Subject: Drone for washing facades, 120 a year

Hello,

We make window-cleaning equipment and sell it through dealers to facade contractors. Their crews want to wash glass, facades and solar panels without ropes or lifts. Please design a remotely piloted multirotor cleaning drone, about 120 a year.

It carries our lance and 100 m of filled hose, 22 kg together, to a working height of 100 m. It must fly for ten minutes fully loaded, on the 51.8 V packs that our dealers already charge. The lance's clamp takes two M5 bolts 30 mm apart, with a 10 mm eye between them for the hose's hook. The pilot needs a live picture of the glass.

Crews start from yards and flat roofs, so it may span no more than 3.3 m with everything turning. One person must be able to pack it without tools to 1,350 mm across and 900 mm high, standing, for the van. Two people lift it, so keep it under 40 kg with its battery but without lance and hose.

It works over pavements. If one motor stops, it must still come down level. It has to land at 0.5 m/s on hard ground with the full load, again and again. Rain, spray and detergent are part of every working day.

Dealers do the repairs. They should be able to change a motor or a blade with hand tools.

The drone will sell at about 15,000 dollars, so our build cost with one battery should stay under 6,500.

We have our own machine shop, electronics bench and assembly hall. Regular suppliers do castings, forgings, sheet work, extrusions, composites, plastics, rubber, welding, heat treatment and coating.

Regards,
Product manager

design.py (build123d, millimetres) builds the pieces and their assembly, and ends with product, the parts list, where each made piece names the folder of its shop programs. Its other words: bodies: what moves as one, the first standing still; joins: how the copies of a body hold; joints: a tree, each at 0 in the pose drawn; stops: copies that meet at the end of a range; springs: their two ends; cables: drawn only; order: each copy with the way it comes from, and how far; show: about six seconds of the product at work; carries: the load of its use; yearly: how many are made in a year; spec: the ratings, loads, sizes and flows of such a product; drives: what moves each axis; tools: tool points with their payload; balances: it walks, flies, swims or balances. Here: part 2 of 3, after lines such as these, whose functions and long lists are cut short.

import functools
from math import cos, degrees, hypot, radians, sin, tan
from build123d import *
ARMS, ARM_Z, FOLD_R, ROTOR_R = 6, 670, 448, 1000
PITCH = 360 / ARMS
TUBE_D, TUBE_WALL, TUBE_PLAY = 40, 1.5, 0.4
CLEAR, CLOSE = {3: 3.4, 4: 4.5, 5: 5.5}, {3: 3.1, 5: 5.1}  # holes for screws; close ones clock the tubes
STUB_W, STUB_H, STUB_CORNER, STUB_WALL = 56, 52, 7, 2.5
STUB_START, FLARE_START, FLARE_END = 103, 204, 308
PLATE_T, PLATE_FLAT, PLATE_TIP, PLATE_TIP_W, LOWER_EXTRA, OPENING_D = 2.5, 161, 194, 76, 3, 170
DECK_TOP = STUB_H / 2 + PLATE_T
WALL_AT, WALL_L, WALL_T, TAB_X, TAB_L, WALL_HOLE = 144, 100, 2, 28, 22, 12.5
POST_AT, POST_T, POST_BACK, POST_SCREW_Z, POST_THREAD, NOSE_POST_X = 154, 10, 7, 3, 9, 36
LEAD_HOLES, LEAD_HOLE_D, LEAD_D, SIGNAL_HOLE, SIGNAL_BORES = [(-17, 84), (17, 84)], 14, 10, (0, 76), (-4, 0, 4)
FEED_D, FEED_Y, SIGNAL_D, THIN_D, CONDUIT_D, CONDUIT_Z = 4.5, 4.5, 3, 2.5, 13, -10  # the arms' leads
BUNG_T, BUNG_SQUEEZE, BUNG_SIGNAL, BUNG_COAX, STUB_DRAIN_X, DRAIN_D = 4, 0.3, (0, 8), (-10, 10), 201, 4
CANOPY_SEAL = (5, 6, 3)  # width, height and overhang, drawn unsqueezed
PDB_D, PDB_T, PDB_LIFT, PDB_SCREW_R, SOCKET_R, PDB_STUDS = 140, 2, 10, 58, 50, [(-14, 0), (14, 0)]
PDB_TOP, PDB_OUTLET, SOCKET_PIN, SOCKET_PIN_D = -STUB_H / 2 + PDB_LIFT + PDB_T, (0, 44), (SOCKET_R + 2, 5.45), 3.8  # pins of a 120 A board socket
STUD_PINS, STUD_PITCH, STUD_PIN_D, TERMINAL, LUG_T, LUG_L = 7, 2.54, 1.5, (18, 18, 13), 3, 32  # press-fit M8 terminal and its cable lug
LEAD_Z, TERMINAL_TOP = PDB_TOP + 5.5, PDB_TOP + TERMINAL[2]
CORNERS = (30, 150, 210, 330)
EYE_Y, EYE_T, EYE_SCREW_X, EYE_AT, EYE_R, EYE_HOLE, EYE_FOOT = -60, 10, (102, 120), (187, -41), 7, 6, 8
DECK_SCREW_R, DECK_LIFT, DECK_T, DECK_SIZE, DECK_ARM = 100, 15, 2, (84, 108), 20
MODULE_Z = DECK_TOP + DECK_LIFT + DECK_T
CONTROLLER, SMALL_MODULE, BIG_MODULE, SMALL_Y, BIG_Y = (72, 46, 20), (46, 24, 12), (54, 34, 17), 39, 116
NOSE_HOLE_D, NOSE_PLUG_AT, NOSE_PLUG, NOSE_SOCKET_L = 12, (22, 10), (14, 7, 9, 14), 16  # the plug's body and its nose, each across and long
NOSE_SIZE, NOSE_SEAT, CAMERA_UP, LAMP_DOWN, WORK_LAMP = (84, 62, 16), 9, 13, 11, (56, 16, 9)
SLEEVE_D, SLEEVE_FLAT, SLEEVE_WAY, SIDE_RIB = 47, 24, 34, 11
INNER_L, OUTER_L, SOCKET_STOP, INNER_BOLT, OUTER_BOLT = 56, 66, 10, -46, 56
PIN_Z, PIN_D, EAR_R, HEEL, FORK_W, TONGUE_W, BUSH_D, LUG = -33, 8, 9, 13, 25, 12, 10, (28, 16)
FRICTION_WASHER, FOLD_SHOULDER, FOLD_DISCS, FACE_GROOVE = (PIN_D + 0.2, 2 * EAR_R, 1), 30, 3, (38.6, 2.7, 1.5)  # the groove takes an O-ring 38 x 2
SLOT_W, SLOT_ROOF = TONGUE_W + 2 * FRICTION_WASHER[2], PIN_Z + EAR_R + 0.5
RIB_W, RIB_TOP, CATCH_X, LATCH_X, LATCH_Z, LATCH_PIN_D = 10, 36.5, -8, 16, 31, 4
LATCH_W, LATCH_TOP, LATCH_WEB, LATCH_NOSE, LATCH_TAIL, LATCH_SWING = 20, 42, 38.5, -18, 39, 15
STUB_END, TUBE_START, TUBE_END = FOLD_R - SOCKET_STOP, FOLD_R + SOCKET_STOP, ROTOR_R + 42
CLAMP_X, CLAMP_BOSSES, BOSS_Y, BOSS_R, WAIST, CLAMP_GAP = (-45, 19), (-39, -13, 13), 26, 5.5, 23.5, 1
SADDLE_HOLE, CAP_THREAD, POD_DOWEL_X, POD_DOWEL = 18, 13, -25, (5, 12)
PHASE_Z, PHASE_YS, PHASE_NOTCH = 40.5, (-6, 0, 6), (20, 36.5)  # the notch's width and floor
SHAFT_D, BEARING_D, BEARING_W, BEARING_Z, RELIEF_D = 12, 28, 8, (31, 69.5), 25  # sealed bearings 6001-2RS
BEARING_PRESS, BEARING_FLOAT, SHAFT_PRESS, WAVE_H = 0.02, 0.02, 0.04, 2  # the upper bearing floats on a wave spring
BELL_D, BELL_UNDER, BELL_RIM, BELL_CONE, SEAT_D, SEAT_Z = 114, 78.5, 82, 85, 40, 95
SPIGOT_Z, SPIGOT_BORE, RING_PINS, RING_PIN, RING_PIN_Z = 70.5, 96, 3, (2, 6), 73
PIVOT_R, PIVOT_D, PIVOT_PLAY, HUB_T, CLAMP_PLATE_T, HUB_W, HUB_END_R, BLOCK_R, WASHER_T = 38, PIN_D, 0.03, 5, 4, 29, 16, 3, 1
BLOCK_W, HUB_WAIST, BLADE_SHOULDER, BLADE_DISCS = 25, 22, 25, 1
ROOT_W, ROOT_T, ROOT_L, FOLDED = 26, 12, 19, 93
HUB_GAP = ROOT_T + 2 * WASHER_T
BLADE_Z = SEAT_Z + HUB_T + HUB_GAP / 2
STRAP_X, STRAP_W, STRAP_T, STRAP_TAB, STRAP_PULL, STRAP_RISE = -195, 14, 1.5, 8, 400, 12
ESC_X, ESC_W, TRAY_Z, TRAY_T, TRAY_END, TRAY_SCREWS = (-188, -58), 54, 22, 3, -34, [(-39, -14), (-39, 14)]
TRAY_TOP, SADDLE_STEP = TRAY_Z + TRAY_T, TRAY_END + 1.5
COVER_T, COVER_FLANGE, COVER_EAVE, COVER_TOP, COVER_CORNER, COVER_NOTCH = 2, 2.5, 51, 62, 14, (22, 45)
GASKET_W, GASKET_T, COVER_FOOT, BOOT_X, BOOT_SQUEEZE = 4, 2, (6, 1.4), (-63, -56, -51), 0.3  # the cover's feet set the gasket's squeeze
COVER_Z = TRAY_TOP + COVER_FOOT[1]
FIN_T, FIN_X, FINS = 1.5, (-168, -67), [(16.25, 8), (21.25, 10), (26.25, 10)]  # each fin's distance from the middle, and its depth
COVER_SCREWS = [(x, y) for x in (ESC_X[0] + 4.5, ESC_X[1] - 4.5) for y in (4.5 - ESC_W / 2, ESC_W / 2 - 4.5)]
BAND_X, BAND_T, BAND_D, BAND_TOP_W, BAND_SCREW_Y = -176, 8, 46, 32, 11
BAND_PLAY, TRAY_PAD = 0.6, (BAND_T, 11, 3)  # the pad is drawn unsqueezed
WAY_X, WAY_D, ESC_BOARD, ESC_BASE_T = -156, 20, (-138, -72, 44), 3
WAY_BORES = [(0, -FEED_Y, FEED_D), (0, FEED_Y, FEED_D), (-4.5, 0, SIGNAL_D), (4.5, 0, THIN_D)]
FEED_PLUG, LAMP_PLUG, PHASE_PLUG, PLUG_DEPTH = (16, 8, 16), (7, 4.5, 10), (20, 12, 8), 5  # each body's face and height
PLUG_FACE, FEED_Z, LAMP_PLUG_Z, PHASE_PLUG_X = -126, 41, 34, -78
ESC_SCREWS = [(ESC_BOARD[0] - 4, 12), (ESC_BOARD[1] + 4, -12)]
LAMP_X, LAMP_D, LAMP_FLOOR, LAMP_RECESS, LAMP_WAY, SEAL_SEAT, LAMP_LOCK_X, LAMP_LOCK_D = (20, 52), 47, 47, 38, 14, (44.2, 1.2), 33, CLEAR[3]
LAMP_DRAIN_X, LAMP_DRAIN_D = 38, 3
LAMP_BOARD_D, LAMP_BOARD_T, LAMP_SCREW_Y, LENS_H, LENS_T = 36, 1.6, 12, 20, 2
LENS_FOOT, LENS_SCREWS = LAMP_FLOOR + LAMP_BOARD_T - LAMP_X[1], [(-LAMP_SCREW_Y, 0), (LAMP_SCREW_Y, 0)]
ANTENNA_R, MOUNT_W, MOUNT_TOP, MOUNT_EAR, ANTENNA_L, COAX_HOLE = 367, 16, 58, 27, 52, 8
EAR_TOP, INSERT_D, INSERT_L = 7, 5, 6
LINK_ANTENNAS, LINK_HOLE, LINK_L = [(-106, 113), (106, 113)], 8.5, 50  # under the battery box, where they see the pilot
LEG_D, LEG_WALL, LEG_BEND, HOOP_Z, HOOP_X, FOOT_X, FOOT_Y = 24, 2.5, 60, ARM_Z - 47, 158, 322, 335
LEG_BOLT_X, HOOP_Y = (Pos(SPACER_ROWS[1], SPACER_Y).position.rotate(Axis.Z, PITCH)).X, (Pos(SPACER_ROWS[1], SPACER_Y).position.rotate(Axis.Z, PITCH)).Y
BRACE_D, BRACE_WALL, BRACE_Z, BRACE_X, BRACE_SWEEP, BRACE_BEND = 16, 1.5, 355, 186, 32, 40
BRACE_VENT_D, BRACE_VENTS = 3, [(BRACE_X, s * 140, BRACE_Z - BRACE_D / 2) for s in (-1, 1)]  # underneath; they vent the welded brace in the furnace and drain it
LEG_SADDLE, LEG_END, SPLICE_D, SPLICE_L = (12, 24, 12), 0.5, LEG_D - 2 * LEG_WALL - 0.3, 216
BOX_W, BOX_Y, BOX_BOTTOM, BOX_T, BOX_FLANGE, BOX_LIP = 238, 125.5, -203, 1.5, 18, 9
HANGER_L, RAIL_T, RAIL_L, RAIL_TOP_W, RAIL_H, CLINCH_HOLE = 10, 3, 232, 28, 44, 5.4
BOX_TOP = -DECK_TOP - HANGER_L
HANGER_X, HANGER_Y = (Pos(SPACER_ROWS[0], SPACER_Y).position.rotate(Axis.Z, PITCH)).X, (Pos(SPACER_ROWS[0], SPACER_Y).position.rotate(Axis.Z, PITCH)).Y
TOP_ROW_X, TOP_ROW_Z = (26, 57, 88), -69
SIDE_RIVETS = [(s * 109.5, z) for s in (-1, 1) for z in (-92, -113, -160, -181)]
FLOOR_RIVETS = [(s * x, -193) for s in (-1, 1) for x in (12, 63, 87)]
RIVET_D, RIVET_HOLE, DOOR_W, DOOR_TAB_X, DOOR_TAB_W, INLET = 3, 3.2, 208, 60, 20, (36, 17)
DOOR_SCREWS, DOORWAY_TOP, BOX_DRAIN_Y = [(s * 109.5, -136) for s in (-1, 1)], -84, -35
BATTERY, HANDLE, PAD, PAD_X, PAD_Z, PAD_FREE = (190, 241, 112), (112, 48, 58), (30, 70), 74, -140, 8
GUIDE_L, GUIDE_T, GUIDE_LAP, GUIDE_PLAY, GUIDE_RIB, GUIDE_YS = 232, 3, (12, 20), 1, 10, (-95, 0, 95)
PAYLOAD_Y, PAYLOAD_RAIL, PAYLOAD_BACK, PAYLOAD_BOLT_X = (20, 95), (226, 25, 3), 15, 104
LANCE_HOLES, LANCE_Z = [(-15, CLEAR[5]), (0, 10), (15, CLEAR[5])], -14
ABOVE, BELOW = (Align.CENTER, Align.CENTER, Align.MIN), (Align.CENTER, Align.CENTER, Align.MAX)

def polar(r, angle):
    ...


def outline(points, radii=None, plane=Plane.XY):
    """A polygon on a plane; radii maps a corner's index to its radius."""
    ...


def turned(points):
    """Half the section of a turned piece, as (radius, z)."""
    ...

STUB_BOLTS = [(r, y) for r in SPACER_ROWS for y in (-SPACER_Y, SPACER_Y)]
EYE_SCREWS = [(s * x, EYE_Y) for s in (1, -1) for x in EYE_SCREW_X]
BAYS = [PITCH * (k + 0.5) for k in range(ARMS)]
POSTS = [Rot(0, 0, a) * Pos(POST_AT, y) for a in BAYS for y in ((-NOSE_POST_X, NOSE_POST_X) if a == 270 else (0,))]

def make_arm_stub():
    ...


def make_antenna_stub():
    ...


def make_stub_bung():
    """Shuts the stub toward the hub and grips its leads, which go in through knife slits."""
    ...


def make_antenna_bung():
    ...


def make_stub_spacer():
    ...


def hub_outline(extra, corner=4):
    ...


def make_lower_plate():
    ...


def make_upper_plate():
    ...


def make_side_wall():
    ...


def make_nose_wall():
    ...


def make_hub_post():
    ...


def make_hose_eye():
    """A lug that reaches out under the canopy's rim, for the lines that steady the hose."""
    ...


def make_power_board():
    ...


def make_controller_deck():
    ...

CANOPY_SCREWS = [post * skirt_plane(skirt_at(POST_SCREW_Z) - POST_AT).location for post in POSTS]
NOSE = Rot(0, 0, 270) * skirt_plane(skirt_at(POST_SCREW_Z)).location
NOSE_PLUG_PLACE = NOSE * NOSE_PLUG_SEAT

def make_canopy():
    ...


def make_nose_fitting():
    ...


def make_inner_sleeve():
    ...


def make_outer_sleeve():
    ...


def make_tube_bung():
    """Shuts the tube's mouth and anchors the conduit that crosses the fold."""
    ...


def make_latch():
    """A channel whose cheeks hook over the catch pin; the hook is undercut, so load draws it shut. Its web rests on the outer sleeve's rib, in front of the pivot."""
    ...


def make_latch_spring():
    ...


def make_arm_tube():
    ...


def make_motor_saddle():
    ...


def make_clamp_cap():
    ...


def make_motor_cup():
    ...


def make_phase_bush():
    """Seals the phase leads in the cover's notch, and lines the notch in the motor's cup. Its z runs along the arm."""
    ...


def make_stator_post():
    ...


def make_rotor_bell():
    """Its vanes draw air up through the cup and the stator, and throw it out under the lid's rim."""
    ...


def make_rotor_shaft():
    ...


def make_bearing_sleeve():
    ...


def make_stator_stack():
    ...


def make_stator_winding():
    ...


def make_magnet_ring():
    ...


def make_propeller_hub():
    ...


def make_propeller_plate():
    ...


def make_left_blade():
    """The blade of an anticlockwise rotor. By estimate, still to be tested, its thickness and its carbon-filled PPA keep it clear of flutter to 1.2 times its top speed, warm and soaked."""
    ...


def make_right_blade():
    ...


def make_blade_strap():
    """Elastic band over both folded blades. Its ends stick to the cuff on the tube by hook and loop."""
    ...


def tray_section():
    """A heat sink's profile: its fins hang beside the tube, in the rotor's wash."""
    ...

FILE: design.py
def tray_plan():
    with BuildSketch() as plan:
        with Locations(((ESC_X[0] + TRAY_END) / 2, 0)):
            RectangleRounded(TRAY_END - ESC_X[0], ESC_W, 4)
    return plan.sketch


def make_controller_tray():
    with BuildPart() as tray:
        extrude(tray_plan(), amount=TRAY_T)
        extrude(Plane.YZ.offset(FIN_X[0]) * tray_section(), amount=FIN_X[1] - FIN_X[0])
        with Locations(*COVER_SCREWS, *ESC_SCREWS):
            Hole(1.5)
        with Locations(*TRAY_SCREWS, (BAND_X, -BAND_SCREW_Y), (BAND_X, BAND_SCREW_Y)):
            Hole(CLEAR[3] / 2)
        with Locations((WAY_X, 0)):
            Hole(WAY_D / 2)
    return tray.part


def make_tray_band():
    """Its two screws draw the tube up against the rubber pad under the tray."""
    with BuildPart() as band:
        with BuildSketch():
            Circle(BAND_D / 2)
            Rectangle(BAND_TOP_W, TRAY_Z + 5, align=(Align.CENTER, Align.MIN))
            split(bisect_by=Plane.XZ.offset(-TRAY_Z))
            with Locations((0, BAND_PLAY / 2)):
                Circle((TUBE_D + BAND_PLAY) / 2, mode=Mode.SUBTRACT)
            with Locations((0, TRAY_Z)):
                Rectangle(TRAY_PAD[1] + 2, 10, mode=Mode.SUBTRACT)
        extrude(amount=BAND_T / 2, both=True)
        with Locations(*[Plane.ZX.offset(TRAY_Z) * Pos(0, y) for y in (-BAND_SCREW_Y, BAND_SCREW_Y)]):
            Hole(1.5, 12)
    return band.part


def make_tray_pad():
    with BuildPart() as pad:
        with BuildSketch():
            RectangleRounded(*TRAY_PAD[:2], 1)
        extrude(amount=TRAY_PAD[2])
    return pad.part


@functools.cache
def cover_body(wall=0):
    """The cover's outside, or with wall its hollow, from the gasket up."""
    def section(z, inset, back=0, front=0):
        with BuildSketch(Plane.XY.offset(z)) as plan:
            with Locations(((sum(ESC_X) + back - front) / 2, 0)):
                Rectangle(ESC_X[1] - ESC_X[0] - 2 * inset - back - front, ESC_W - 2 * inset)
            chamfer(plan.vertices(), COVER_CORNER - 0.6 * inset)
            fillet(plan.vertices(), 4 - wall)
        return plan.sketch

    with BuildPart() as body:
        loft([section(COVER_Z, 0.4 + wall), section(COVER_EAVE - 0.4 * wall, 1.4 + wall), section(COVER_TOP - wall, 10 + 0.4 * wall, 0, 14)], ruled=True)
    return body.part


def cover_notch():
    """The way for the phase leads."""
    with BuildPart() as notch:
        with BuildSketch(Plane.XY.offset(COVER_Z)):
            with Locations((ESC_X[1], 0)):
                Rectangle(12, COVER_NOTCH[0])
        extrude(amount=COVER_NOTCH[1] - COVER_Z, taper=2)
    return notch.part


def make_controller_cover():
    with BuildPart() as cover:
        with BuildSketch(Plane.XY.offset(COVER_Z)):
            with Locations((sum(ESC_X) / 2, 0)):
                RectangleRounded(ESC_X[1] - ESC_X[0], ESC_W, 4)
        extrude(amount=COVER_FLANGE, taper=1)
        with BuildSketch(Plane.XY.offset(COVER_Z)):
            with Locations(*COVER_SCREWS):
                Circle(COVER_FOOT[0] / 2)
        extrude(amount=-COVER_FOOT[1], taper=2)
        add(cover_body())
        add([cover_body(COVER_T), cover_notch()], mode=Mode.SUBTRACT)
        with Locations(*COVER_SCREWS):
            Hole(CLEAR[3] / 2)
    return cover.part


def make_cover_gasket():
    with BuildPart() as gasket:  # drawn unsqueezed
        with BuildSketch() as plan:
            with Locations((sum(ESC_X) / 2, 0)):
                Rectangle(ESC_X[1] - ESC_X[0], ESC_W)
            chamfer(plan.vertices(), COVER_CORNER)
            offset(amount=-GASKET_W, mode=Mode.SUBTRACT)
            fillet(plan.vertices(), 2)
        extrude(amount=GASKET_T)
    return gasket.part


def lamp_profile():
    """Along the arm from the housing's inner end."""
    r, socket, length, floor = LAMP_D / 2, (TUBE_D + TUBE_PLAY) / 2, LAMP_X[1] - LAMP_X[0], LAMP_FLOOR - LAMP_X[0]
    stop = TUBE_END - ROTOR_R - LAMP_X[0]
    outside = [(r - 0.5, 0), (r, 0.5), (r, length)]
    front = [(SEAL_SEAT[0] / 2, length), (SEAL_SEAT[0] / 2, length - SEAL_SEAT[1]), (LAMP_RECESS / 2, length - SEAL_SEAT[1]), (LAMP_RECESS / 2, floor), (LAMP_WAY / 2, floor)]
    back = [(LAMP_WAY / 2, stop), (socket, stop), (socket, 0.5), (socket + 0.5, 0)]
    return outside, front, back


def make_lamp_housing():
    with BuildPart() as housing:
        revolve(turned(sum(lamp_profile(), [])))
        with Locations(*LENS_SCREWS):
            Hole(1.5)
        with Locations(Plane.YZ * Pos(0, LAMP_LOCK_X - LAMP_X[0])):
            Hole(1.5)
        with Locations(Plane.XZ * Pos(0, LAMP_DRAIN_X - LAMP_X[0])):
            Cylinder(LAMP_DRAIN_D / 2, LAMP_D, align=ABOVE, mode=Mode.SUBTRACT)
    return housing.part


def make_lamp_board():
    with BuildPart() as board:
        Cylinder(LAMP_BOARD_D / 2, LAMP_BOARD_T, align=ABOVE)
        with Locations(*LENS_SCREWS):
            Hole(1.6)
    return board.part


def lens_hollow():
    r = LAMP_D / 2 - LENS_T
    with BuildPart() as hollow:
        revolve(outline([(0, 0), (r - 1, 0), (r - 2, LENS_H - LENS_T), (0, LENS_H - LENS_T)], {2: 7}, Plane.XZ))
    return hollow.part


def lens_wells():
    """Two screw wells, which also hold the board down."""
    with BuildPart() as wells:
        with BuildSketch(Plane.XY.offset(LENS_FOOT)):
            with Locations(*LENS_SCREWS):
                Circle(4.9)
        extrude(amount=LENS_H - 1.5 - LENS_FOOT, taper=-1)
    return wells.part


def make_lamp_lens():
    r = LAMP_D / 2
    with BuildPart() as lens:
        revolve(outline([(0, LENS_H), (r - 2, LENS_H), (r - 1, 2), (r, 2), (r, 0), (0, 0)], {1: 9}, Plane.XZ))
        with BuildSketch(Plane.XY.offset(LENS_H - LENS_T / 2)):  # prisms that spread the light
            with Locations((0, 0), *[polar(8.5, a) for a in (60, 120, 240, 300)]):
                RegularPolygon(4.4, 6, rotation=30)
        extrude(amount=2.2, taper=45)
        with BuildSketch(Plane.XY.offset(2)):  # flutes
            with PolarLocations(r - 1.6, 16, 11.25):
                Circle(1.5)
        extrude(amount=9, taper=4)
        add(lens_hollow(), mode=Mode.SUBTRACT)
        add(lens_wells())
        with BuildSketch(Plane.XY.offset(LENS_FOOT + LENS_T)):
            with Locations(*LENS_SCREWS):
                Circle(3.7)
        extrude(amount=LENS_H + 5, taper=-1, mode=Mode.SUBTRACT)
        with Locations(*LENS_SCREWS):
            Hole(CLEAR[3] / 2)
    return lens.part


# ================= Antennas =================
def half_clamp(hole):
    with BuildPart() as clamp:
        with BuildSketch(Plane.YZ):
            Circle(TUBE_D / 2 + 4)
            RectangleRounded(2 * MOUNT_EAR + 12, 2 * EAR_TOP, 2)
            Circle(TUBE_D / 2, mode=Mode.SUBTRACT)
            split(bisect_by=Plane.ZX.offset(CLAMP_GAP))
        extrude(amount=MOUNT_W / 2, both=True)
        with Locations((0, -MOUNT_EAR), (0, MOUNT_EAR)):
            Hole(hole / 2)
        with Locations((0, -MOUNT_EAR, EAR_TOP), (0, MOUNT_EAR, EAR_TOP)):
            Cylinder(4.4, 20, align=ABOVE, mode=Mode.SUBTRACT)
    return clamp.part


def make_antenna_mount():
    with BuildPart() as mount:
        add(half_clamp(CLEAR[4]))
        revolve(turned([(0, 14), (17, 14), (17, 30), (13.5, 38), (13, MOUNT_TOP - 1), (12, MOUNT_TOP), (0, MOUNT_TOP)]))
        Cylinder(TUBE_D / 2, 50, rotation=(0, 90, 0), mode=Mode.SUBTRACT)
        Cylinder(10, MOUNT_TOP - 4, align=ABOVE, mode=Mode.SUBTRACT)
        Hole(4.2)
    return mount.part


def make_antenna_cap():
    with BuildPart() as cap:
        add(half_clamp(INSERT_D))
        extrude(outline([(-7, 22), (7, 22), (7, 39), (-7, 39)], {2: 6.5, 3: 6.5}, Plane.XZ), amount=5, both=True)  # eye for a strut or lanyard
        with Locations(Plane.XZ * Pos(0, 32)):
            Hole(2.6)
    return cap.part


# ================= Legs =================
LEG_PATH = [Vector(p) for p in ((LEG_END, -HOOP_Y, HOOP_Z), (HOOP_X, -HOOP_Y, HOOP_Z), (FOOT_X, -FOOT_Y, LEG_D / 2), (FOOT_X, FOOT_Y, LEG_D / 2), (HOOP_X, HOOP_Y, HOOP_Z), (LEG_END, HOOP_Y, HOOP_Z))]
LEG_WAY = (LEG_PATH[2] - LEG_PATH[1]).normalized()
KNEE = LEG_PATH[1] + LEG_WAY * ((BRACE_Z - HOOP_Z) / LEG_WAY.Z)
BRACE_PATH = [KNEE, Vector(BRACE_X, KNEE.Y + BRACE_SWEEP, BRACE_Z), Vector(BRACE_X, -KNEE.Y - BRACE_SWEEP, BRACE_Z), Vector(KNEE.X, -KNEE.Y, BRACE_Z)]


def bent_tube(points, radius, d, wall):
    with BuildPart() as tube:
        with BuildLine() as path:
            at = points[0]
            for before, corner, after in zip(points, points[1:], points[2:]):
                a, b = (corner - before).normalized(), (after - corner).normalized()
                lead = radius * tan(radians(a.get_angle(b) / 2))
                Line(at, corner - a * lead)
                at = corner + b * lead
                TangentArc(corner - a * lead, at, tangent=a)
            Line(at, points[-1])
        with BuildSketch(Plane(points[0], z_dir=points[1] - points[0])):
            Circle(d / 2)
            Circle(d / 2 - wall, mode=Mode.SUBTRACT)
        sweep(path=path.wire())
    return tube.part


def make_leg_loop():
    with BuildPart() as leg:
        add(bent_tube(LEG_PATH, LEG_BEND, LEG_D, LEG_WALL))
        with Locations((LEG_BOLT_X, -HOOP_Y, HOOP_Z), (LEG_BOLT_X, HOOP_Y, HOOP_Z)):
            Cylinder(CLEAR[5] / 2, 2 * LEG_D, mode=Mode.SUBTRACT)
    return leg.part


def make_leg_splice():
    """A bar inside each hoop: it joins the two loops, and the leg bolts clamp through it."""
    with BuildPart() as splice:
        Cylinder(SPLICE_D / 2, SPLICE_L)
        chamfer(splice.edges().filter_by(GeomType.CIRCLE), 1)
        with Locations(*[Plane.YZ * Pos(0, s * LEG_BOLT_X) for s in (-1, 1)]):
            Hole(CLEAR[5] / 2)
    return splice.part


COPES = [Plane((KNEE.X, s * KNEE.Y, KNEE.Z), z_dir=(LEG_WAY.X, s * LEG_WAY.Y, LEG_WAY.Z)) for s in (1, -1)]


def make_leg_brace():
    with BuildPart() as brace:
        add(bent_tube(BRACE_PATH, BRACE_BEND, BRACE_D, BRACE_WALL))
        with Locations(*COPES):
            Cylinder(LEG_D / 2, 60, mode=Mode.SUBTRACT)
        with Locations(*BRACE_VENTS):
            Cylinder(BRACE_VENT_D / 2, BRACE_D, mode=Mode.SUBTRACT)
    return brace.part


def make_leg_saddle():
    with BuildPart() as saddle:
        Box(*LEG_SADDLE, align=BELOW)
        with Locations((0, 0, HOOP_Z - ARM_Z + DECK_TOP)):
            Cylinder(LEG_D / 2, 40, rotation=(0, 90, 0), mode=Mode.SUBTRACT)
        Hole(CLEAR[5] / 2)
    return saddle.part


# ================= Battery box =================
def angle_section(a, b, t, r, plane):
    """A bent angle: the outer corner at the origin, legs a along x and b along y, inside radius r."""
    return outline([(0, 0), (a, 0), (a, t), (t, t), (t, b), (0, b)], {0: r + t, 3: r}, plane)


FLOOR_TOP = BOX_BOTTOM + BOX_T
FLANGE_Z = (BOX_BOTTOM + 5, BOX_TOP - RAIL_H - 2)
FLOOR_FLANGE = BOX_W / 2 - BOX_FLANGE - 1
FLOOR_HOLES = [(s * PAYLOAD_BOLT_X, y) for s in (-1, 1) for y in PAYLOAD_Y]
DOOR_Y, BATTERY_TOP = BOX_Y + BOX_T, FLOOR_TOP + BATTERY[2]
FLOOR_SLOTS = [(s * DOOR_TAB_X, DOOR_Y + BOX_T / 2, DOOR_TAB_W + 0.5, BOX_T + 0.5) for s in (-1, 1)]
BOX_DRAINS = [(s * PAYLOAD_BOLT_X, BOX_DRAIN_Y) for s in (-1, 1)]
GUIDE_SCREW_Z = BATTERY_TOP + GUIDE_PLAY - GUIDE_LAP[1] + GUIDE_RIB / 2


def make_box_shell():
    x, t, bend = BOX_W / 2, BOX_T, 2 * BOX_T
    with BuildPart() as shell:
        channel = [(-x, BOX_TOP), (-x, BOX_BOTTOM), (x, BOX_BOTTOM), (x, BOX_TOP), (x - t, BOX_TOP), (x - t, FLOOR_TOP), (t - x, FLOOR_TOP), (t - x, BOX_TOP)]
        extrude(outline(channel, {1: bend, 2: bend, 5: t, 6: t}, Plane.XZ), amount=BOX_Y - bend, both=True)
        for sx in (-1, 1):
            for sy in (-1, 1):
                corner = Plane((sx * x, sy * BOX_Y, FLANGE_Z[0]), x_dir=(-sx, 0, 0), z_dir=(0, 0, sx * sy))
                extrude(angle_section(BOX_FLANGE, bend + 1, t, t, corner), amount=FLANGE_Z[1] - FLANGE_Z[0], dir=(0, 0, 1))
        extrude(angle_section(bend + 1, BOX_FLANGE, t, t, Plane((0, -BOX_Y, BOX_BOTTOM), x_dir=(0, 1, 0), z_dir=(1, 0, 0))), amount=FLOOR_FLANGE, both=True)
        with Locations((0, BOX_Y - bend, BOX_BOTTOM)):  # the lip that the door stands in
            Box(2 * FLOOR_FLANGE, BOX_LIP + bend, t, align=(Align.CENTER, Align.MIN, Align.MIN))
        with Locations(*[Plane.XZ * Pos(p) for p in SIDE_RIVETS + FLOOR_RIVETS]):
            Hole(RIVET_HOLE / 2)
        with Locations(*[Plane.XZ.offset(-BOX_Y) * Pos(p) for p in DOOR_SCREWS]):
            Cylinder(CLINCH_HOLE / 2, 4 * t, mode=Mode.SUBTRACT)
        with Locations(*[Plane.YZ * Pos(y, GUIDE_SCREW_Z) for y in GUIDE_YS]):
            Hole(CLEAR[4] / 2)
        with Locations(*FLOOR_HOLES):
            Hole(CLEAR[5] / 2)
        with Locations(*LINK_ANTENNAS, *BOX_DRAINS):
            Hole(LINK_HOLE / 2)
        for sx, sy, w, h in FLOOR_SLOTS:
            with Locations((sx, sy, BOX_BOTTOM)):
                Box(w, h, 4 * t, mode=Mode.SUBTRACT)
    return shell.part


TOP_ROW = [(s * x, TOP_ROW_Z) for x in TOP_ROW_X for s in (-1, 1)]
INLET_Z = TOP_ROW_Z - 1


def box_end():
    with BuildSketch() as panel:
        with Locations((0, (BOX_TOP + BOX_BOTTOM) / 2)):
            RectangleRounded(BOX_W, BOX_TOP - BOX_BOTTOM, 3)
        with Locations(*TOP_ROW):
            Circle(CLEAR[4] / 2, mode=Mode.SUBTRACT)
        with Locations(*SIDE_RIVETS):
            Circle(RIVET_HOLE / 2, mode=Mode.SUBTRACT)
    return panel.sketch


def make_box_front():
    with BuildPart() as panel:
        extrude(box_end(), amount=BOX_T)
        with Locations(*FLOOR_RIVETS):
            Hole(RIVET_HOLE / 2)
    return panel.part


def make_door_frame():
    with BuildPart() as frame:
        extrude(box_end(), amount=BOX_T)
        with BuildSketch():
            with Locations((0, DOORWAY_TOP)):
                RectangleRounded(2 * FLOOR_FLANGE + 1, 150, 6, align=(Align.CENTER, Align.MAX))
            with Locations((0, INLET_Z)):
                RectangleRounded(INLET[0] + 0.6, INLET[1] + 0.6, 2)
            with Locations(*DOOR_SCREWS):
                Circle(CLEAR[4] / 2)
        extrude(amount=BOX_T, mode=Mode.SUBTRACT)
    return frame.part


def make_box_door():
    with BuildPart() as door:
        with BuildSketch():
            with Locations((0, FLOOR_TOP)):
                RectangleRounded(DOOR_W, BOX_TOP - RAIL_H + 1 - FLOOR_TOP, 3, align=(Align.CENTER, Align.MIN))
            for s in (-1, 1):
                with Locations((s * DOOR_TAB_X, FLOOR_TOP)):
                    RectangleRounded(DOOR_TAB_W, 8, 1.5)
            with Locations((0, DOOR_SCREWS[0][1])):  # ears, level with the pads
                RectangleRounded(BOX_W, 24, 6)
            with Locations(*DOOR_SCREWS):
                Circle(CLEAR[5] / 2, mode=Mode.SUBTRACT)
            with Locations((0, TOP_ROW_Z)):  # slot for the battery's leads
                RectangleRounded(36, 136, 10, mode=Mode.SUBTRACT)
        extrude(amount=BOX_T)
    return door.part


def make_hanger_rail():
    with BuildPart() as rail:
        extrude(angle_section(RAIL_TOP_W, RAIL_H, RAIL_T, RAIL_T, Plane((0, -BOX_Y, BOX_TOP), x_dir=(0, 1, 0), z_dir=(-1, 0, 0))), amount=RAIL_L / 2, both=True)
        with Locations((-HANGER_X, -HANGER_Y), (HANGER_X, -HANGER_Y)):
            Hole(CLEAR[5] / 2)
        with Locations(*[Plane.XZ * Pos(p) for p in TOP_ROW]):
            Hole(CLINCH_HOLE / 2)
        with BuildSketch(Plane.XZ.offset(BOX_Y)):
            with Locations((0, INLET_Z)):
                RectangleRounded(INLET[0] + 0.6, INLET[1] + 0.6, 2)
        extrude(amount=-RAIL_T, mode=Mode.SUBTRACT)
    return rail.part


def make_payload_rail():
    length, leg, t = PAYLOAD_RAIL
    with BuildPart() as rail:  # takes the lance's clamps and the hose's hook
        extrude(outline([(y - PAYLOAD_BACK, -z) for y, z in ((0, 0), (leg, 0), (leg, t), (t, t), (t, leg), (0, leg))], plane=Plane.YZ), amount=length / 2, both=True)
        with Locations((-PAYLOAD_BOLT_X, 0), (PAYLOAD_BOLT_X, 0)):
            Hole(CLEAR[5] / 2)
        for x, d in LANCE_HOLES:
            with Locations(Plane.XZ * Pos(x, LANCE_Z)):
                Hole(d / 2)
    return rail.part


def make_battery_guide():
    """An angle along each top edge of the pack, which holds it sideways and down as it slides in."""
    side, roof = BATTERY[0] / 2 + GUIDE_PLAY, BATTERY_TOP + GUIDE_PLAY
    lip, foot, wall = side - GUIDE_LAP[0], roof - GUIDE_LAP[1], BOX_W / 2 - BOX_T
    with BuildPart() as guide:
        section = [(side, roof), (lip, roof), (lip, roof + GUIDE_T), (side + GUIDE_T, roof + GUIDE_T), (side + GUIDE_T, foot), (side, foot)]
        extrude(outline(section, plane=Plane.XZ), amount=GUIDE_L / 2, both=True)
        ends = guide.edges().filter_by(lambda e: abs(e.center().Y) > GUIDE_L / 2 - 0.1)
        chamfer([e for e in ends if abs(e.center().X - side) < 0.1 or abs(e.center().Z - roof) < 0.1], 2)  # lead-ins
        with Locations(*[((side + wall + 1) / 2, y, GUIDE_SCREW_Z) for y in GUIDE_YS]):
            Box(wall - side - 1, GUIDE_RIB, GUIDE_RIB)
        with Locations(*[Plane.YZ.offset(wall) * Pos(y, GUIDE_SCREW_Z) for y in GUIDE_YS]):
            Hole(INSERT_D / 2, INSERT_L + 3)
    return guide.part


PAD_T = (DOOR_Y + BOX_Y - BATTERY[1]) / 2
BATTERY_Y = (DOOR_Y - BOX_Y) / 2


def make_battery_pad():
    with BuildPart() as pad:
        with BuildSketch():
            RectangleRounded(*PAD, 5)
        extrude(amount=PAD_FREE)
    return pad.part


# ================= Bought parts =================
HEADS = {"cap": {3: (5.5, 3, 2.5), 4: (7, 4, 3), 5: (8.5, 5, 4), 8: (13, 8, 6)}, "button": {3: (5.7, 1.65, 2), 4: (7.6, 2.2, 2.5), 5: (9.5, 2.75, 3)}}  # across, high, key
NUTS = {5: (8, 4.7, 6.2), 6: (10, 5.2, 7), 8: (13, 4, 4), 12: (15, 3, 3)}  # across flats, hexagon, overall
M6_WASHER, LENS_WASHER, RETAINING_WASHER = (6.4, 12, 1.6), (3.2, 7, 0.5), (5.3, 15, 2)
DISC, DISC_CONE = (8.2, 16, 0.9), 0.1  # disc spring DIN 2093 A16; its cone of 0.35 is drawn as fitted, where it bears 970 N
WAVE, WAVE_OVER, DOOR_SCREW_L = (23, 27.6, 0.4), 0.3, 12


def keyed(profile, top, key, depth):
    with BuildPart() as screw:
        revolve(turned(profile))
        with BuildSketch(Plane.XY.offset(top)):
            RegularPolygon(key / 2, 6, major_radius=False)
        extrude(amount=-depth, mode=Mode.SUBTRACT)
    return screw.part


@functools.cache
def make_screw(kind, d, length):
    across, high, key = HEADS[kind][d]
    crown = [(across / 2, 0.9 * high), (0.45 * across, high)] if kind == "cap" else [(across / 2, 0.2 * high), (0.41 * across, 0.65 * high), (0.24 * across, high)]
    return keyed([(0, -length), (0.38 * d, -length), (d / 2, 0.12 * d - length), (d / 2, 0), (across / 2, 0), *crown, (0, high)], high, key, 0.55 * high)


def make_shoulder_screw(length):
    """ISO 7379, 8 with M6 x 11; the origin is at the shoulder's end."""
    r, top = PIN_D / 2, length + 5.5
    return keyed([(0, -11), (3, -11), (3, 0), (r, 0), (r, length), (6.5, length), (6.5, top - 0.5), (6, top), (0, top)], top, 4, 3.3)


def pack_height(nested):
    return 2 * (nested * DISC[2] + DISC_CONE)


def make_disc_pack(nested):
    """Two sets of nested disc springs, rim to rim."""
    bore, rim, high = DISC[0] / 2, DISC[1] / 2, pack_height(nested)
    half = [(bore, high / 2 - DISC_CONE), (bore, 0), (bore + 1, 0), (rim, DISC_CONE)]
    with BuildPart() as pack:
        revolve(turned([(rim - 1, high / 2), *half, *[(r, high - z) for r, z in half[::-1]]]))
    return pack.part


def make_wave_spring():
    """Three waves, drawn a little into both faces that they press on."""
    bore, across, t = WAVE
    rise = (WAVE_H + WAVE_OVER - t) / 2
    with BuildPart() as spring:
        with BuildSketch(*[Plane.XZ.rotated((0, 0, a)) * Pos(0, rise * (1 - cos(radians(3 * a)))) for a in range(0, 121, 10)]):
            with Locations((bore / 2, 0)):
                Rectangle((across - bore) / 2, t, align=Align.MIN)
        wave = loft()
        with PolarLocations(0, 2, 120, 240):
            add(wave)
    return spring.part


def make_thumb_screw():
    with BuildPart() as screw:
        revolve(turned([(0, -DOOR_SCREW_L), (2, -DOOR_SCREW_L), (2, 0), (4, 0), (4, 6), (8, 6), (8, 9.5), (0, 9.5)]))
        with PolarLocations(8.3, 16):
            Hole(0.7)
    return screw.part


@functools.cache
def make_nut(d):
    flats, hexagon, high = NUTS[d]
    with BuildPart() as nut:
        with BuildSketch():
            RegularPolygon(flats / 2, 6, major_radius=False)
        extrude(amount=hexagon)
        Cylinder(0.46 * flats, high, align=ABOVE)
        Hole(d / 2)
    return nut.part


def make_clinch_nut():
    with BuildPart() as nut:
        revolve(turned([(2, -0.9), (CLINCH_HOLE / 2, -0.9), (CLINCH_HOLE / 2, 0), (3.95, 0), (3.95, 2), (2, 2)]))
    return nut.part


def make_ring(bore, across, high, align=ABOVE):
    with BuildPart() as ring:
        Cylinder(across / 2, high, align=align)
        Hole(bore / 2)
    return ring.part


def make_dowel(d, length):
    with BuildPart() as pin:
        Cylinder(d / 2, length, align=ABOVE)
        chamfer(pin.edges().filter_by(GeomType.CIRCLE), d / 10)
    return pin.part


def make_standoff(length):
    flats = 5.5
    with BuildPart() as standoff:
        Cylinder(0.59 * flats, length, align=ABOVE)
        chamfer(standoff.edges().filter_by(GeomType.CIRCLE), 0.08 * flats)
        with BuildSketch():
            RegularPolygon(flats / 2, 6, major_radius=False, rotation=30)
        extrude(amount=length, mode=Mode.INTERSECT)
        Hole(1.5)
    return standoff.part


def make_rivet():
    grip, r, head, crown = 2 * BOX_T, RIVET_D / 2, 2.62, 1.8
    with BuildPart() as rivet:
        with BuildSketch(Plane.XZ):
            with BuildLine():
                Polyline((head, 0), (r, 0), (r, -grip), (head, -grip))
                TangentArc((0, -grip - crown), (head, -grip), tangent=(1, 0))
                Line((0, -grip - crown), (0, crown))
                TangentArc((0, crown), (head, 0), tangent=(1, 0))
            make_face()
        revolve()
    return rivet.part


def make_grommet():
    """The plate reaches down from z = 0."""
    with BuildPart() as grommet:
        with Locations((0, 0, 1), (0, 0, -PLATE_T - 1)):
            Cylinder(LEAD_HOLE_D / 2 + 2, 2)
        fillet(grommet.edges(), 0.8)
        Cylinder(LEAD_HOLE_D / 2, PLATE_T, align=BELOW)
        Hole(LEAD_HOLE_D / 2 - 2)
    return grommet.part


def make_cable_bush(hole, flange, length, *bores):
    """Each bore is x, y and diameter."""
    with BuildPart() as bush:
        revolve(turned([(0, 1.5), (flange / 2, 1.5), (flange / 2, 0), (hole / 2, 0), (hole / 2, 0.5 - length), (hole / 2 - 0.3, -length), (0, -length)]))
        for x, y, d in bores:
            with Locations((x, y)):
                Hole(d / 2)
    return bush.part


def make_o_ring(bore, cord):
    with BuildPart() as ring:
        Torus((bore + cord) / 2, cord / 2)
    return ring.part


def make_canopy_seal():
    """A foam strip along the upper plate's edge, which the canopy's wall squeezes."""
    width, high, overhang = CANOPY_SEAL
    with BuildPart() as seal:
        with BuildSketch():
            add(hub_outline(0, corner=1))  # laid out into the hoods' corners
            offset(amount=overhang)
            offset(amount=-width, mode=Mode.SUBTRACT)
        extrude(amount=high)
    return seal.part

def make_module(length, width, high):
    """A cased electronic module with two rows of sockets in its top."""
    with BuildPart() as module:
        Box(length, width, high, align=ABOVE)
        fillet(module.edges().filter_by(Axis.Z), 3)
        chamfer(module.edges().group_by(Axis.Z)[-1], 1)
        with Locations((0, 0, high)):
            with GridLocations(11, width - 9, int(length // 14), 2):
                Box(8, 3.5, 4, align=BELOW, mode=Mode.SUBTRACT)
    return module.part


FEED_SEAT, LAMP_SEAT = (Plane((PLUG_FACE, 0, z), x_dir=(0, 1, 0), z_dir=(-1, 0, 0)).location for z in (FEED_Z, LAMP_PLUG_Z))
PHASE_SEAT = Pos(PHASE_PLUG_X, 0, PHASE_Z - PHASE_PLUG[2] / 2) * Rot(0, 0, 90)


def plug_key(body, play=0):
    """The keyed nose of a plug at the speed controller."""
    with BuildPart() as nose:
        with BuildSketch() as key:
            Rectangle(body[0] - 2 + play, body[1] - 2 + play)
            chamfer(key.vertices().group_by(Axis.Y)[-1], 1)
        extrude(amount=-PLUG_DEPTH)
    return nose.part


def make_plug(body):
    with BuildPart() as plug:
        Box(*body, align=ABOVE)
        chamfer(plug.edges().filter_by(Axis.Z), 0.8)
        add(plug_key(body, 0.02))
    return plug.part


def make_speed_controller():
    """Heat spreader with two lugs, board with its transistors, two capacitors and the sockets."""
    x0, x1, w = ESC_BOARD
    top = ESC_BASE_T + 1.6
    with BuildPart() as esc:
        with Locations(((x0 + x1) / 2, 0)):
            Box(x1 - x0 - 6, w - 6, ESC_BASE_T, align=ABOVE)
            with Locations((0, 0, ESC_BASE_T)):
                Box(x1 - x0, w, 1.6, align=ABOVE)
            with Locations((9, 0, top)):
                with GridLocations(7, 9, 3, 4):
                    Box(5, 5, 1.2, align=ABOVE)
        with Locations((x0 + 18, -15.5, top + 6), (x0 + 18, 15.5, top + 6)):
            Cylinder(6.25, 25, rotation=(0, 90, 0))
        with Locations((PLUG_FACE + 4, 0, top)):
            Box(8, FEED_PLUG[0] + 1, FEED_Z + 5 - TRAY_TOP - top, align=ABOVE)
        with Locations((PHASE_PLUG_X, 0, top)):
            Box(PHASE_PLUG[1], PHASE_PLUG[0], PHASE_SEAT.position.Z - TRAY_TOP - top, align=ABOVE)
        for seat, body in ((FEED_SEAT, FEED_PLUG), (LAMP_SEAT, LAMP_PLUG), (PHASE_SEAT, PHASE_PLUG)):
            add(Pos(0, 0, -TRAY_TOP) * seat * plug_key(body), mode=Mode.SUBTRACT)
        with BuildSketch():
            for (x, y), inward in zip(ESC_SCREWS, (10, -10)):
                SlotCenterPoint((x + inward / 2, y), (x, y), 7)
        extrude(amount=ESC_BASE_T)
        with Locations(*ESC_SCREWS):
            Hole(CLEAR[3] / 2)
    return esc.part


def make_power_terminal():
    """Its square pins cut into the holes' plating; they are drawn round."""
    with BuildPart() as terminal:
        Box(*TERMINAL, align=ABOVE)
        with GridLocations(STUD_PITCH, STUD_PITCH, STUD_PINS, STUD_PINS):
            Cylinder(STUD_PIN_D / 2 + 0.01, PDB_T + 1, align=BELOW)
        with Locations((0, 0, TERMINAL[2])):
            Hole(4, TERMINAL[2] - 1.5)
    return terminal.part


def make_cable_lug():
    with BuildPart() as lug:
        with BuildSketch():
            Circle(8)
            Rectangle(LEAD_D, LUG_L / 2, align=(Align.CENTER, Align.MIN))
        extrude(amount=LUG_T)
        with BuildSketch(Plane.XZ.offset(-LUG_L)):
            with Locations((0, LEAD_D / 2 + 0.5)):
                Circle(LEAD_D / 2 + 0.5)
        extrude(amount=LUG_L - 13)
        Hole(4.2)
    return lug.part


def make_nose_plug():
    across, high, nose, reach = NOSE_PLUG
    with BuildPart() as plug:
        Cylinder(across / 2, high, align=ABOVE)
        Cylinder(nose / 2 + 0.01, reach, align=BELOW)
        chamfer(plug.edges().sort_by(Axis.Z)[0], 1)
    return plug.part


def make_nose_socket():
    """It stands on the nose wall, and ends short of the canopy."""
    bore = NOSE_PLUG[2] / 2
    with BuildPart() as socket:
        revolve(turned([(0, -8), (6, -8), (6, 0), (7.5, 0), (7.5, NOSE_SOCKET_L), (bore + 1, NOSE_SOCKET_L), (bore, NOSE_SOCKET_L - 1), (bore, 7), (0, 7)]))
    return socket.part


def make_arm_socket():
    with BuildPart() as socket:
        Box(26, 21, 11, align=(Align.MIN, Align.CENTER, Align.MIN))
        extrude(plug_nose(0.1, 26), amount=-10, mode=Mode.SUBTRACT)
    return socket.part


def plug_nose(play, x):
    """The keyed section of an arm's plug."""
    with BuildSketch(Plane.YZ.offset(x)) as nose:
        with Locations((0, 5.5)):
            Rectangle(18 + 2 * play, 8 + 2 * play)
        chamfer(nose.vertices().group_by(Axis.X)[-1], 2.5)
    return nose.sketch


def make_arm_plug():
    with BuildPart() as plug:
        with Locations((26, 0)):
            Box(14, 21, 11, align=(Align.MIN, Align.CENTER, Align.MIN))
        extrude(plug_nose(0.11, 26), amount=-10)
    return plug.part


def make_battery_socket():
    with BuildPart() as socket:
        with BuildSketch():
            RectangleRounded(64, INLET[1] + 4, 4)
            with Locations(*[(x, TOP_ROW_Z - INLET_Z) for x, _ in TOP_ROW[:2]]):
                Circle(CLEAR[4] / 2, mode=Mode.SUBTRACT)
        extrude(amount=2)
        with BuildSketch():
            RectangleRounded(*INLET, 2)
        extrude(amount=-14)
        with BuildSketch(Plane.XY.offset(2)):
            SlotOverall(INLET[0] - 4, INLET[1] - 4)
        extrude(amount=-12, mode=Mode.SUBTRACT)
    return socket.part


def make_battery_plug():
    with BuildPart() as plug:
        with BuildSketch(Plane.XY.offset(2)):
            RectangleRounded(INLET[0] + 2, INLET[1], 4)
        extrude(amount=22)
        with BuildSketch(Plane.XY.offset(2)):
            SlotOverall(INLET[0] - 3.98, INLET[1] - 3.98)
        extrude(amount=-12)
    return plug.part


def make_battery():
    """A sealed pack with a bar handle in a recess in its rear end."""
    width, deep, high = HANDLE
    with BuildPart() as battery:
        Box(*BATTERY, align=ABOVE)
        fillet(battery.edges(), 5)
        with Locations((0, BATTERY[1] / 2, 6 + high / 2)):
            Box(width, 2 * deep, high, mode=Mode.SUBTRACT)
            with Locations((0, -7)):
                Cylinder(6, width, rotation=(0, 90, 0))
    return battery.part


def make_antenna():
    with BuildPart() as antenna:
        revolve(outline([(0, -12), (4, -12), (4, 0), (11, 0), (11, 6), (10, 8), (9.5, ANTENNA_L), (0, ANTENNA_L)], {6: 3}, Plane.XZ))
    return antenna.part


def make_link_antenna():
    with BuildPart() as antenna:
        revolve(outline([(0, -8), (4, -8), (4, 0), (6.5, 0), (6.5, 10), (5, 12), (4.5, LINK_L), (0, LINK_L)], {6: 3}, Plane.XZ))
    return antenna.part


def make_camera():
    with BuildPart() as camera:
        Box(22, 22, 6, align=BELOW)
        Cylinder(6, 5, align=ABOVE)
    return camera.part


def make_work_lamp():
    with BuildPart() as lamp:
        Box(*WORK_LAMP, align=BELOW)
        Box(WORK_LAMP[0] - 7, WORK_LAMP[1] - 7, 2.5, align=ABOVE)
    return lamp.part


# ================= Places =================
EACH = range(ARMS)
HUB = Pos(0, 0, ARM_Z)
ARM = [HUB * Rot(0, 0, PITCH * k) for k in EACH]
FOLD = [arm * Pos(FOLD_R, 0) for arm in ARM]
POD = [arm * Pos(ROTOR_R, 0) for arm in ARM]
FLIP, TO_X, TO_Y, TO_FRONT = Rot(180, 0, 0), Plane.YZ.location, Rot(-90, 0, 0), Rot(90, 0, 0)
SIDES, SLANTED = (0, 3), (1, 2, 4, 5)
QUARTERS = [(sx, sy) for sx in (-1, 1) for sy in (-1, 1)]
LEG_BOLTS = [(sx * LEG_BOLT_X, sy * HOOP_Y) for sx, sy in QUARTERS]
HANGERS = [(sx * HANGER_X, sy * HANGER_Y) for sx, sy in QUARTERS]
SPACERS = [arm * Pos(p) for arm in ARM for p in STUB_BOLTS]
PLAIN_SPACERS = [p for p in SPACERS if all(hypot(p.position.X - x, p.position.Y - y) > 1 for x, y in LEG_BOLTS + HANGERS)]
PIVOTS = [[pod * Pos(0, s * PIVOT_R, BLADE_Z) for s in (1, -1)] for pod in POD]
BLADES = [[pivot * Rot(0, 0, s * (90 + FOLDED)) for s, pivot in zip((1, -1), pair)] for pair in PIVOTS]
MASTS = [ARM[k] * Pos(ANTENNA_R, 0) for k in SIDES]
LENS = [pod * Pos(LAMP_X[1], 0) * TO_X for pod in POD]
REAR = HUB * Pos(0, DOOR_Y, 0) * TO_FRONT
PADS = [HUB * Pos(sx * PAD_X, BATTERY_Y + sy * (BATTERY[1] / 2 + PAD_T), PAD_Z) * Rot(sy * 90, 0, 0) for sx, sy in QUARTERS]
FRONT_RIVETS = [HUB * Pos(x, -DOOR_Y, z) * TO_FRONT for x, z in SIDE_RIVETS + FLOOR_RIVETS]
REAR_RIVETS = [HUB * Pos(x, DOOR_Y, z) * TO_Y for x, z in SIDE_RIVETS]
PLATE_TOP = SEAT_Z + HUB_T + HUB_GAP + CLAMP_PLATE_T
WALLS = {a: HUB * Rot(0, 0, a) * Pos(WALL_AT - WALL_T / 2, 0) * TO_X for a in BAYS}
NOSE_SOCKET = HUB * Pos(NOSE_PLUG_PLACE.position.X, -WALL_AT - WALL_T / 2, NOSE_PLUG_PLACE.position.Z) * TO_FRONT
BUNGS = [arm * Pos(STUB_START + BUNG_T / 2, 0) * Rot(0, 0, 180 * (k == SIDES[1])) * Pos(-BUNG_T / 2, 0) * TO_X for k, arm in enumerate(ARM)]
GUIDES = [HUB * Rot(0, 0, a) for a in (0, 180)]
GUIDE_SEATS = [guide * Pos(BOX_W / 2 - BOX_T, y, GUIDE_SCREW_Z) * TO_X for guide in GUIDES for y in GUIDE_YS]

if __name__ == "__main__":
    stub, antenna_stub, spacer, side_wall, hub_post = make_arm_stub(), make_antenna_stub(), make_stub_spacer(), make_side_wall(), make_hub_post()
    inner, outer, latch, spring, tube, latch_pin = make_inner_sleeve(), make_outer_sleeve(), make_latch(), make_latch_spring(), make_arm_tube(), make_dowel(LATCH_PIN_D, LATCH_W)
    saddle, cap, cup, post, bell, shaft = make_motor_saddle(), make_clamp_cap(), make_motor_cup(), make_stator_post(), make_rotor_bell(), make_rotor_shaft()
    stack, winding, magnets, sleeve = make_stator_stack(), make_stator_winding(), make_magnet_ring(), make_bearing_sleeve()
    prop_hub, prop_plate, left_blade, right_blade, strap = make_propeller_hub(), make_propeller_plate(), make_left_blade(), make_right_blade(), make_blade_strap()
    tray, band, tray_pad, cover, esc = make_controller_tray(), make_tray_band(), make_tray_pad(), make_controller_cover(), make_speed_controller()
    housing, lamp_board, lens, o_ring = make_lamp_housing(), make_lamp_board(), make_lamp_lens(), make_o_ring(41, 1.5)
    mount, mount_cap, antenna, loop, brace, leg_saddle = make_antenna_mount(), make_antenna_cap(), make_antenna(), make_leg_loop(), make_leg_brace(), make_leg_saddle()
    rail, payload_rail, pad, thumb_screw = make_hanger_rail(), make_payload_rail(), make_battery_pad(), make_thumb_screw()
    splice, rivet, insert = make_leg_splice(), make_rivet(), make_ring(4, INSERT_D, INSERT_L, BELOW)
    socket, plug, standoff, deck_standoff, hose_eye = make_arm_socket(), make_arm_plug(), make_standoff(PDB_LIFT), make_standoff(DECK_LIFT), make_hose_eye()
    m6_washer, lens_washer, friction_washer, clinch_nut = make_ring(*M6_WASHER), make_ring(*LENS_WASHER), make_ring(*FRICTION_WASHER), make_clinch_nut()
    fold_pin, blade_bolt, fold_discs, blade_discs = make_shoulder_screw(FOLD_SHOULDER), make_shoulder_screw(BLADE_SHOULDER), make_disc_pack(FOLD_DISCS), make_disc_pack(BLADE_DISCS)
    pod_dowel, ring_pin, wave_spring, face_seal = make_dowel(*POD_DOWEL), make_dowel(*RING_PIN), make_wave_spring(), make_o_ring(38, 2)
    stub_bung, antenna_bung, tube_bung, gasket, phase_bush = make_stub_bung(), make_antenna_bung(), make_tube_bung(), make_cover_gasket(), make_phase_bush()
    feed_plug, lamp_plug, phase_plug, terminal, lug = make_plug(FEED_PLUG), make_plug(LAMP_PLUG), make_plug(PHASE_PLUG), make_power_terminal(), make_cable_lug()
    guide, link_antenna, cuff = make_battery_guide(), make_link_antenna(), make_ring(TUBE_D, TUBE_D + 2 * STRAP_T, STRAP_W)
    inner_ring, outer_ring = make_ring(SHAFT_D, 17.1, BEARING_W), make_ring(17.3, BEARING_D, BEARING_W)
    fold_bush, shim, washer = make_ring(PIN_D, BUSH_D, TONGUE_W), make_ring(SHAFT_D, 17, 1), make_ring(*RETAINING_WASHER)
    blade_washer, hanger = make_ring(PIVOT_D + 0.2, 24, WASHER_T), make_ring(5.3, 10, HANGER_L)
    cable_bush, signal_bush = make_cable_bush(WAY_D, 24, 11, *WAY_BORES), make_cable_bush(LEAD_HOLE_D, 17, 5, *[(x, 0, SIGNAL_D) for x in SIGNAL_BORES])
    coax_bush, lamp_bush, lead_grommet = make_cable_bush(COAX_HOLE, 11, 3, (0, 0, SIGNAL_D)), make_cable_bush(LAMP_WAY, 17, 3, (0, 0, THIN_D)), make_grommet()
    m3x6, m3x8, m3x20 = (make_screw("button", 3, n) for n in (6, 8, 20))
    m4x8, m4x10 = (make_screw("button", 4, n) for n in (8, 10))
    m4x14, m4x16, m4x20, m4x35, m4x45 = (make_screw("cap", 4, n) for n in (14, 16, 20, 35, 45))
    m5x12, m5x25, m5x55 = (make_screw("cap", 5, n) for n in (12, 25, 55))
    assembly = Compound(children=[
        HUB * Pos(0, 0, -DECK_TOP) * make_lower_plate(),  # Lower plate-1
        HUB * Pos(0, 0, STUB_H / 2) * make_upper_plate(),  # Upper plate-1
        *[ARM[k] * stub for k in SLANTED],  # Arm stub
        *[ARM[k] * antenna_stub for k in SIDES],  # Antenna stub
        *[place * spacer for place in SPACERS],  # Stub spacer
        *[BUNGS[k] * stub_bung for k in SLANTED],  # Stub bung
        *[BUNGS[k] * antenna_bung for k in SIDES],  # Antenna bung
        *[place * Pos(0, 0, DECK_TOP) * m5x12 for place in SPACERS],  # Upper stub screw
        *[place * FLIP * Pos(0, 0, DECK_TOP) * m5x12 for place in PLAIN_SPACERS],  # Lower stub screw
        *[WALLS[a] * side_wall for a in BAYS if a != 270],  # Side wall
        WALLS[270] * make_nose_wall(),  # Nose wall-1
        NOSE_SOCKET * make_nose_socket(),  # Nose socket-1
        NOSE_SOCKET * FLIP * Pos(0, 0, WALL_T) * make_nut(12),  # Socket nut-1
        *[HUB * place * hub_post for place in POSTS],  # Hub post
        *[HUB * place * way * Pos(0, 0, DECK_TOP) * m4x8 for way in (FLIP, Pos()) for place in POSTS],  # Post screw
        *[HUB * Pos(0, EYE_Y) * Rot(0, 0, a) * hose_eye for a in (0, 180)],  # Hose eye
        *[HUB * Pos(*p, -STUB_H / 2) * m4x10 for p in EYE_SCREWS],  # Eye screw
        *[HUB * Pos(*polar(PDB_SCREW_R, a), -STUB_H / 2) * standoff for a in CORNERS],  # Board standoff
        *[HUB * Pos(*polar(PDB_SCREW_R, a), z) * way * m3x6 for z, way in ((-DECK_TOP, FLIP), (PDB_TOP, Pos())) for a in CORNERS],  # Board screw
        HUB * Pos(0, 0, PDB_TOP - PDB_T) * make_power_board(),  # Power board-1
        *[HUB * Pos(*p, PDB_TOP) * terminal for p in PDB_STUDS],  # Power terminal
        *[HUB * Pos(*p, TERMINAL_TOP) * lug for p in PDB_STUDS],  # Cable lug
        *[HUB * Pos(*p, TERMINAL_TOP + LUG_T) * make_screw("cap", 8, 12) for p in PDB_STUDS],  # Terminal screw
        *[arm * Pos(SOCKET_R, 0, PDB_TOP) * socket for arm in ARM],  # Arm socket
        *[arm * Pos(SOCKET_R, 0, PDB_TOP) * plug for arm in ARM],  # Arm plug
        *[HUB * Pos(*p, -STUB_H / 2) * lead_grommet for p in LEAD_HOLES],  # Lead grommet
        HUB * Pos(*SIGNAL_HOLE, -STUB_H / 2) * signal_bush,  # Signal bush-1
        *[HUB * Pos(*polar(DECK_SCREW_R, a), DECK_TOP) * deck_standoff for a in CORNERS],  # Deck standoff
        *[HUB * Pos(*polar(DECK_SCREW_R, a), z) * way * m3x6 for z, way in ((STUB_H / 2, FLIP), (MODULE_Z, Pos())) for a in CORNERS],  # Deck screw
        HUB * Pos(0, 0, MODULE_Z - DECK_T) * make_controller_deck(),  # Controller deck-1
        HUB * Pos(0, 0, MODULE_Z) * make_module(*CONTROLLER),  # Flight controller-1
        HUB * Pos(0, SMALL_Y, MODULE_Z) * make_module(*SMALL_MODULE),  # Radio receiver-1
        HUB * Pos(0, -SMALL_Y, MODULE_Z) * make_module(*SMALL_MODULE),  # Bus hub-1
        HUB * Pos(0, BIG_Y, DECK_TOP) * make_module(*BIG_MODULE),  # Power module-1
        HUB * Pos(0, -BIG_Y, DECK_TOP) * make_module(*BIG_MODULE),  # Positioning module-1
        HUB * Pos(0, 0, DECK_TOP) * make_canopy_seal(),  # Canopy seal-1
        HUB * make_canopy(),  # Canopy-1
        *[HUB * place * m3x8 for place in CANOPY_SCREWS if place.position.Y > -POST_AT],  # Canopy screw
        HUB * NOSE * make_nose_fitting(),  # Nose fitting-1
        *[HUB * NOSE * Pos(s * NOSE_POST_X, 0, NOSE_SEAT) * m3x20 for s in (-1, 1)],  # Nose screw
        HUB * NOSE_PLUG_PLACE * make_nose_plug(),  # Nose plug-1
        HUB * NOSE * Pos(0, CAMERA_UP, NOSE_SEAT) * make_camera(),  # Camera-1
        HUB * NOSE * Pos(0, -LAMP_DOWN, NOSE_SIZE[2] - 4) * make_work_lamp(),  # Work lamp-1
        *[mast * Pos(0, 0, TUBE_D / 2) * coax_bush for mast in MASTS],  # Coax bush
        *[mast * mount for mast in MASTS],  # Antenna mount
        *[mast * FLIP * mount_cap for mast in MASTS],  # Antenna cap
        *[mast * Pos(0, s * MOUNT_EAR, EAR_TOP) * m4x14 for mast in MASTS for s in (-1, 1)],  # Mount screw
        *[mast * FLIP * Pos(0, s * MOUNT_EAR, EAR_TOP) * insert for mast in MASTS for s in (-1, 1)],  # Mount insert
        *[mast * Pos(0, 0, MOUNT_TOP) * antenna for mast in MASTS],  # Antenna
        *[mast * Pos(0, 0, MOUNT_TOP - 4) * FLIP * make_nut(8) for mast in MASTS],  # Antenna nut
        *[Rot(0, 0, a) * loop for a in (0, 180)],  # Leg loop
        *[Rot(0, 0, a) * brace for a in (0, 180)],  # Leg brace
        *[Pos(0, s * HOOP_Y, HOOP_Z) * Rot(0, 90, 0) * splice for s in (-1, 1)],  # Leg splice
        *[HUB * Pos(*p, -DECK_TOP) * leg_saddle for p in LEG_BOLTS],  # Leg saddle
        *[Pos(*p, HOOP_Z - LEG_D / 2) * FLIP * make_screw("button", 5, 45) for p in LEG_BOLTS],  # Leg bolt
        *[HUB * Pos(*p, BOX_TOP) * hanger for p in HANGERS],  # Hanger spacer
        *[HUB * Rot(0, 0, a) * rail for a in (0, 180)],  # Hanger rail
        *[HUB * Rot(0, 0, a) * Pos(x, RAIL_T - BOX_Y, z) * TO_Y * clinch_nut for a in (0, 180) for x, z in TOP_ROW],  # Rail nut
        *[HUB * Pos(*p, BOX_TOP - RAIL_T) * FLIP * m5x25 for p in HANGERS],  # Hanger screw
        HUB * make_box_shell(),  # Box shell-1
        HUB * Pos(0, -BOX_Y, 0) * TO_FRONT * make_box_front(),  # Box front-1
        REAR * make_door_frame(),  # Door frame-1
        REAR * Pos(0, 0, -BOX_T) * make_box_door(),  # Box door-1
        *[place * rivet for place in FRONT_RIVETS + REAR_RIVETS],  # Rivet
        *[HUB * Pos(x, -DOOR_Y, z) * TO_FRONT * m4x8 for x, z in TOP_ROW],  # Front screw
        *[HUB * Pos(x, DOOR_Y, z) * TO_Y * m4x8 for x, z in TOP_ROW[2:]],  # Rear screw
        *[HUB * Pos(x, DOOR_Y + BOX_T, z) * TO_Y * thumb_screw for x, z in DOOR_SCREWS],  # Door screw
        *[HUB * Pos(x, BOX_Y - BOX_T, z) * TO_FRONT * clinch_nut for x, z in DOOR_SCREWS],  # Door nut
        *[HUB * Pos(x, DOOR_Y + 2, z) * TO_Y * m4x10 for x, z in TOP_ROW[:2]],  # Socket screw
        HUB * Pos(0, DOOR_Y, INLET_Z) * Rot(0, 0, 180) * TO_FRONT * make_battery_socket(),  # Battery socket-1
        HUB * Pos(0, DOOR_Y, INLET_Z) * Rot(0, 0, 180) * TO_FRONT * make_battery_plug(),  # Battery plug-1
        HUB * Pos(0, BATTERY_Y, FLOOR_TOP) * make_battery(),  # Battery-1
        *[place * pad for place in PADS],  # Battery pad
        *[place * guide for place in GUIDES],  # Battery guide
        *[place * insert for place in GUIDE_SEATS],  # Guide insert
        *[place * Pos(0, 0, BOX_T) * m4x8 for place in GUIDE_SEATS],  # Guide screw
        *[HUB * Pos(*p, BOX_BOTTOM) * FLIP * link_antenna for p in LINK_ANTENNAS],  # Link antenna
        *[HUB * Pos(*p, FLOOR_TOP) * make_nut(8) for p in LINK_ANTENNAS],  # Link nut
        *[HUB * Pos(0, y, BOX_BOTTOM) * payload_rail for y in PAYLOAD_Y],  # Payload rail
        *[HUB * Pos(*p, FLOOR_TOP) * make_screw("button", 5, 12) for p in FLOOR_HOLES],  # Payload screw
        *[HUB * Pos(*p, BOX_BOTTOM - PAYLOAD_RAIL[2]) * FLIP * make_nut(5) for p in FLOOR_HOLES],  # Payload nut
        *[fold * inner for fold in FOLD],  # Inner sleeve
        *[fold * Pos(INNER_BOLT, SLEEVE_FLAT) * TO_Y * m5x55 for fold in FOLD],  # Stub bolt
        *[fold * Pos(INNER_BOLT, -SLEEVE_FLAT) * TO_FRONT * make_nut(5) for fold in FOLD],  # Stub nut
        *[fold * Pos(INNER_BOLT, 0, SLEEVE_FLAT) * m3x6 for fold in FOLD],  # Inner sleeve screw
        *[fold * Pos(CATCH_X, -LATCH_W / 2, LATCH_Z) * TO_Y * latch_pin for fold in FOLD],  # Catch pin
        *[fold * Pos(0, FORK_W / 2 + pack_height(FOLD_DISCS) - FOLD_SHOULDER, PIN_Z) * TO_Y * fold_pin for fold in FOLD],  # Fold pin
        *[fold * Pos(0, FORK_W / 2, PIN_Z) * TO_Y * fold_discs for fold in FOLD],  # Fold spring
        *[fold * Pos(0, y, PIN_Z) * TO_Y * friction_washer for fold in FOLD for y in (-SLOT_W / 2, TONGUE_W / 2)],  # Friction washer
        *[fold * Pos(0, -FORK_W / 2, PIN_Z) * TO_FRONT * m6_washer for fold in FOLD],  # Fold washer
        *[fold * Pos(0, -FORK_W / 2 - M6_WASHER[2], PIN_Z) * TO_FRONT * make_nut(6) for fold in FOLD],  # Fold nut
        *[fold * outer for fold in FOLD],  # Outer sleeve
        *[fold * Pos(0, -TONGUE_W / 2, PIN_Z) * TO_Y * fold_bush for fold in FOLD],  # Fold bush
        *[fold * Pos(FACE_GROOVE[2] / 2, 0) * TO_X * face_seal for fold in FOLD],  # Fold seal
        *[fold * Pos(SOCKET_STOP - BUNG_T, 0) * TO_X * tube_bung for fold in FOLD],  # Tube bung
        *[fold * latch for fold in FOLD],  # Latch
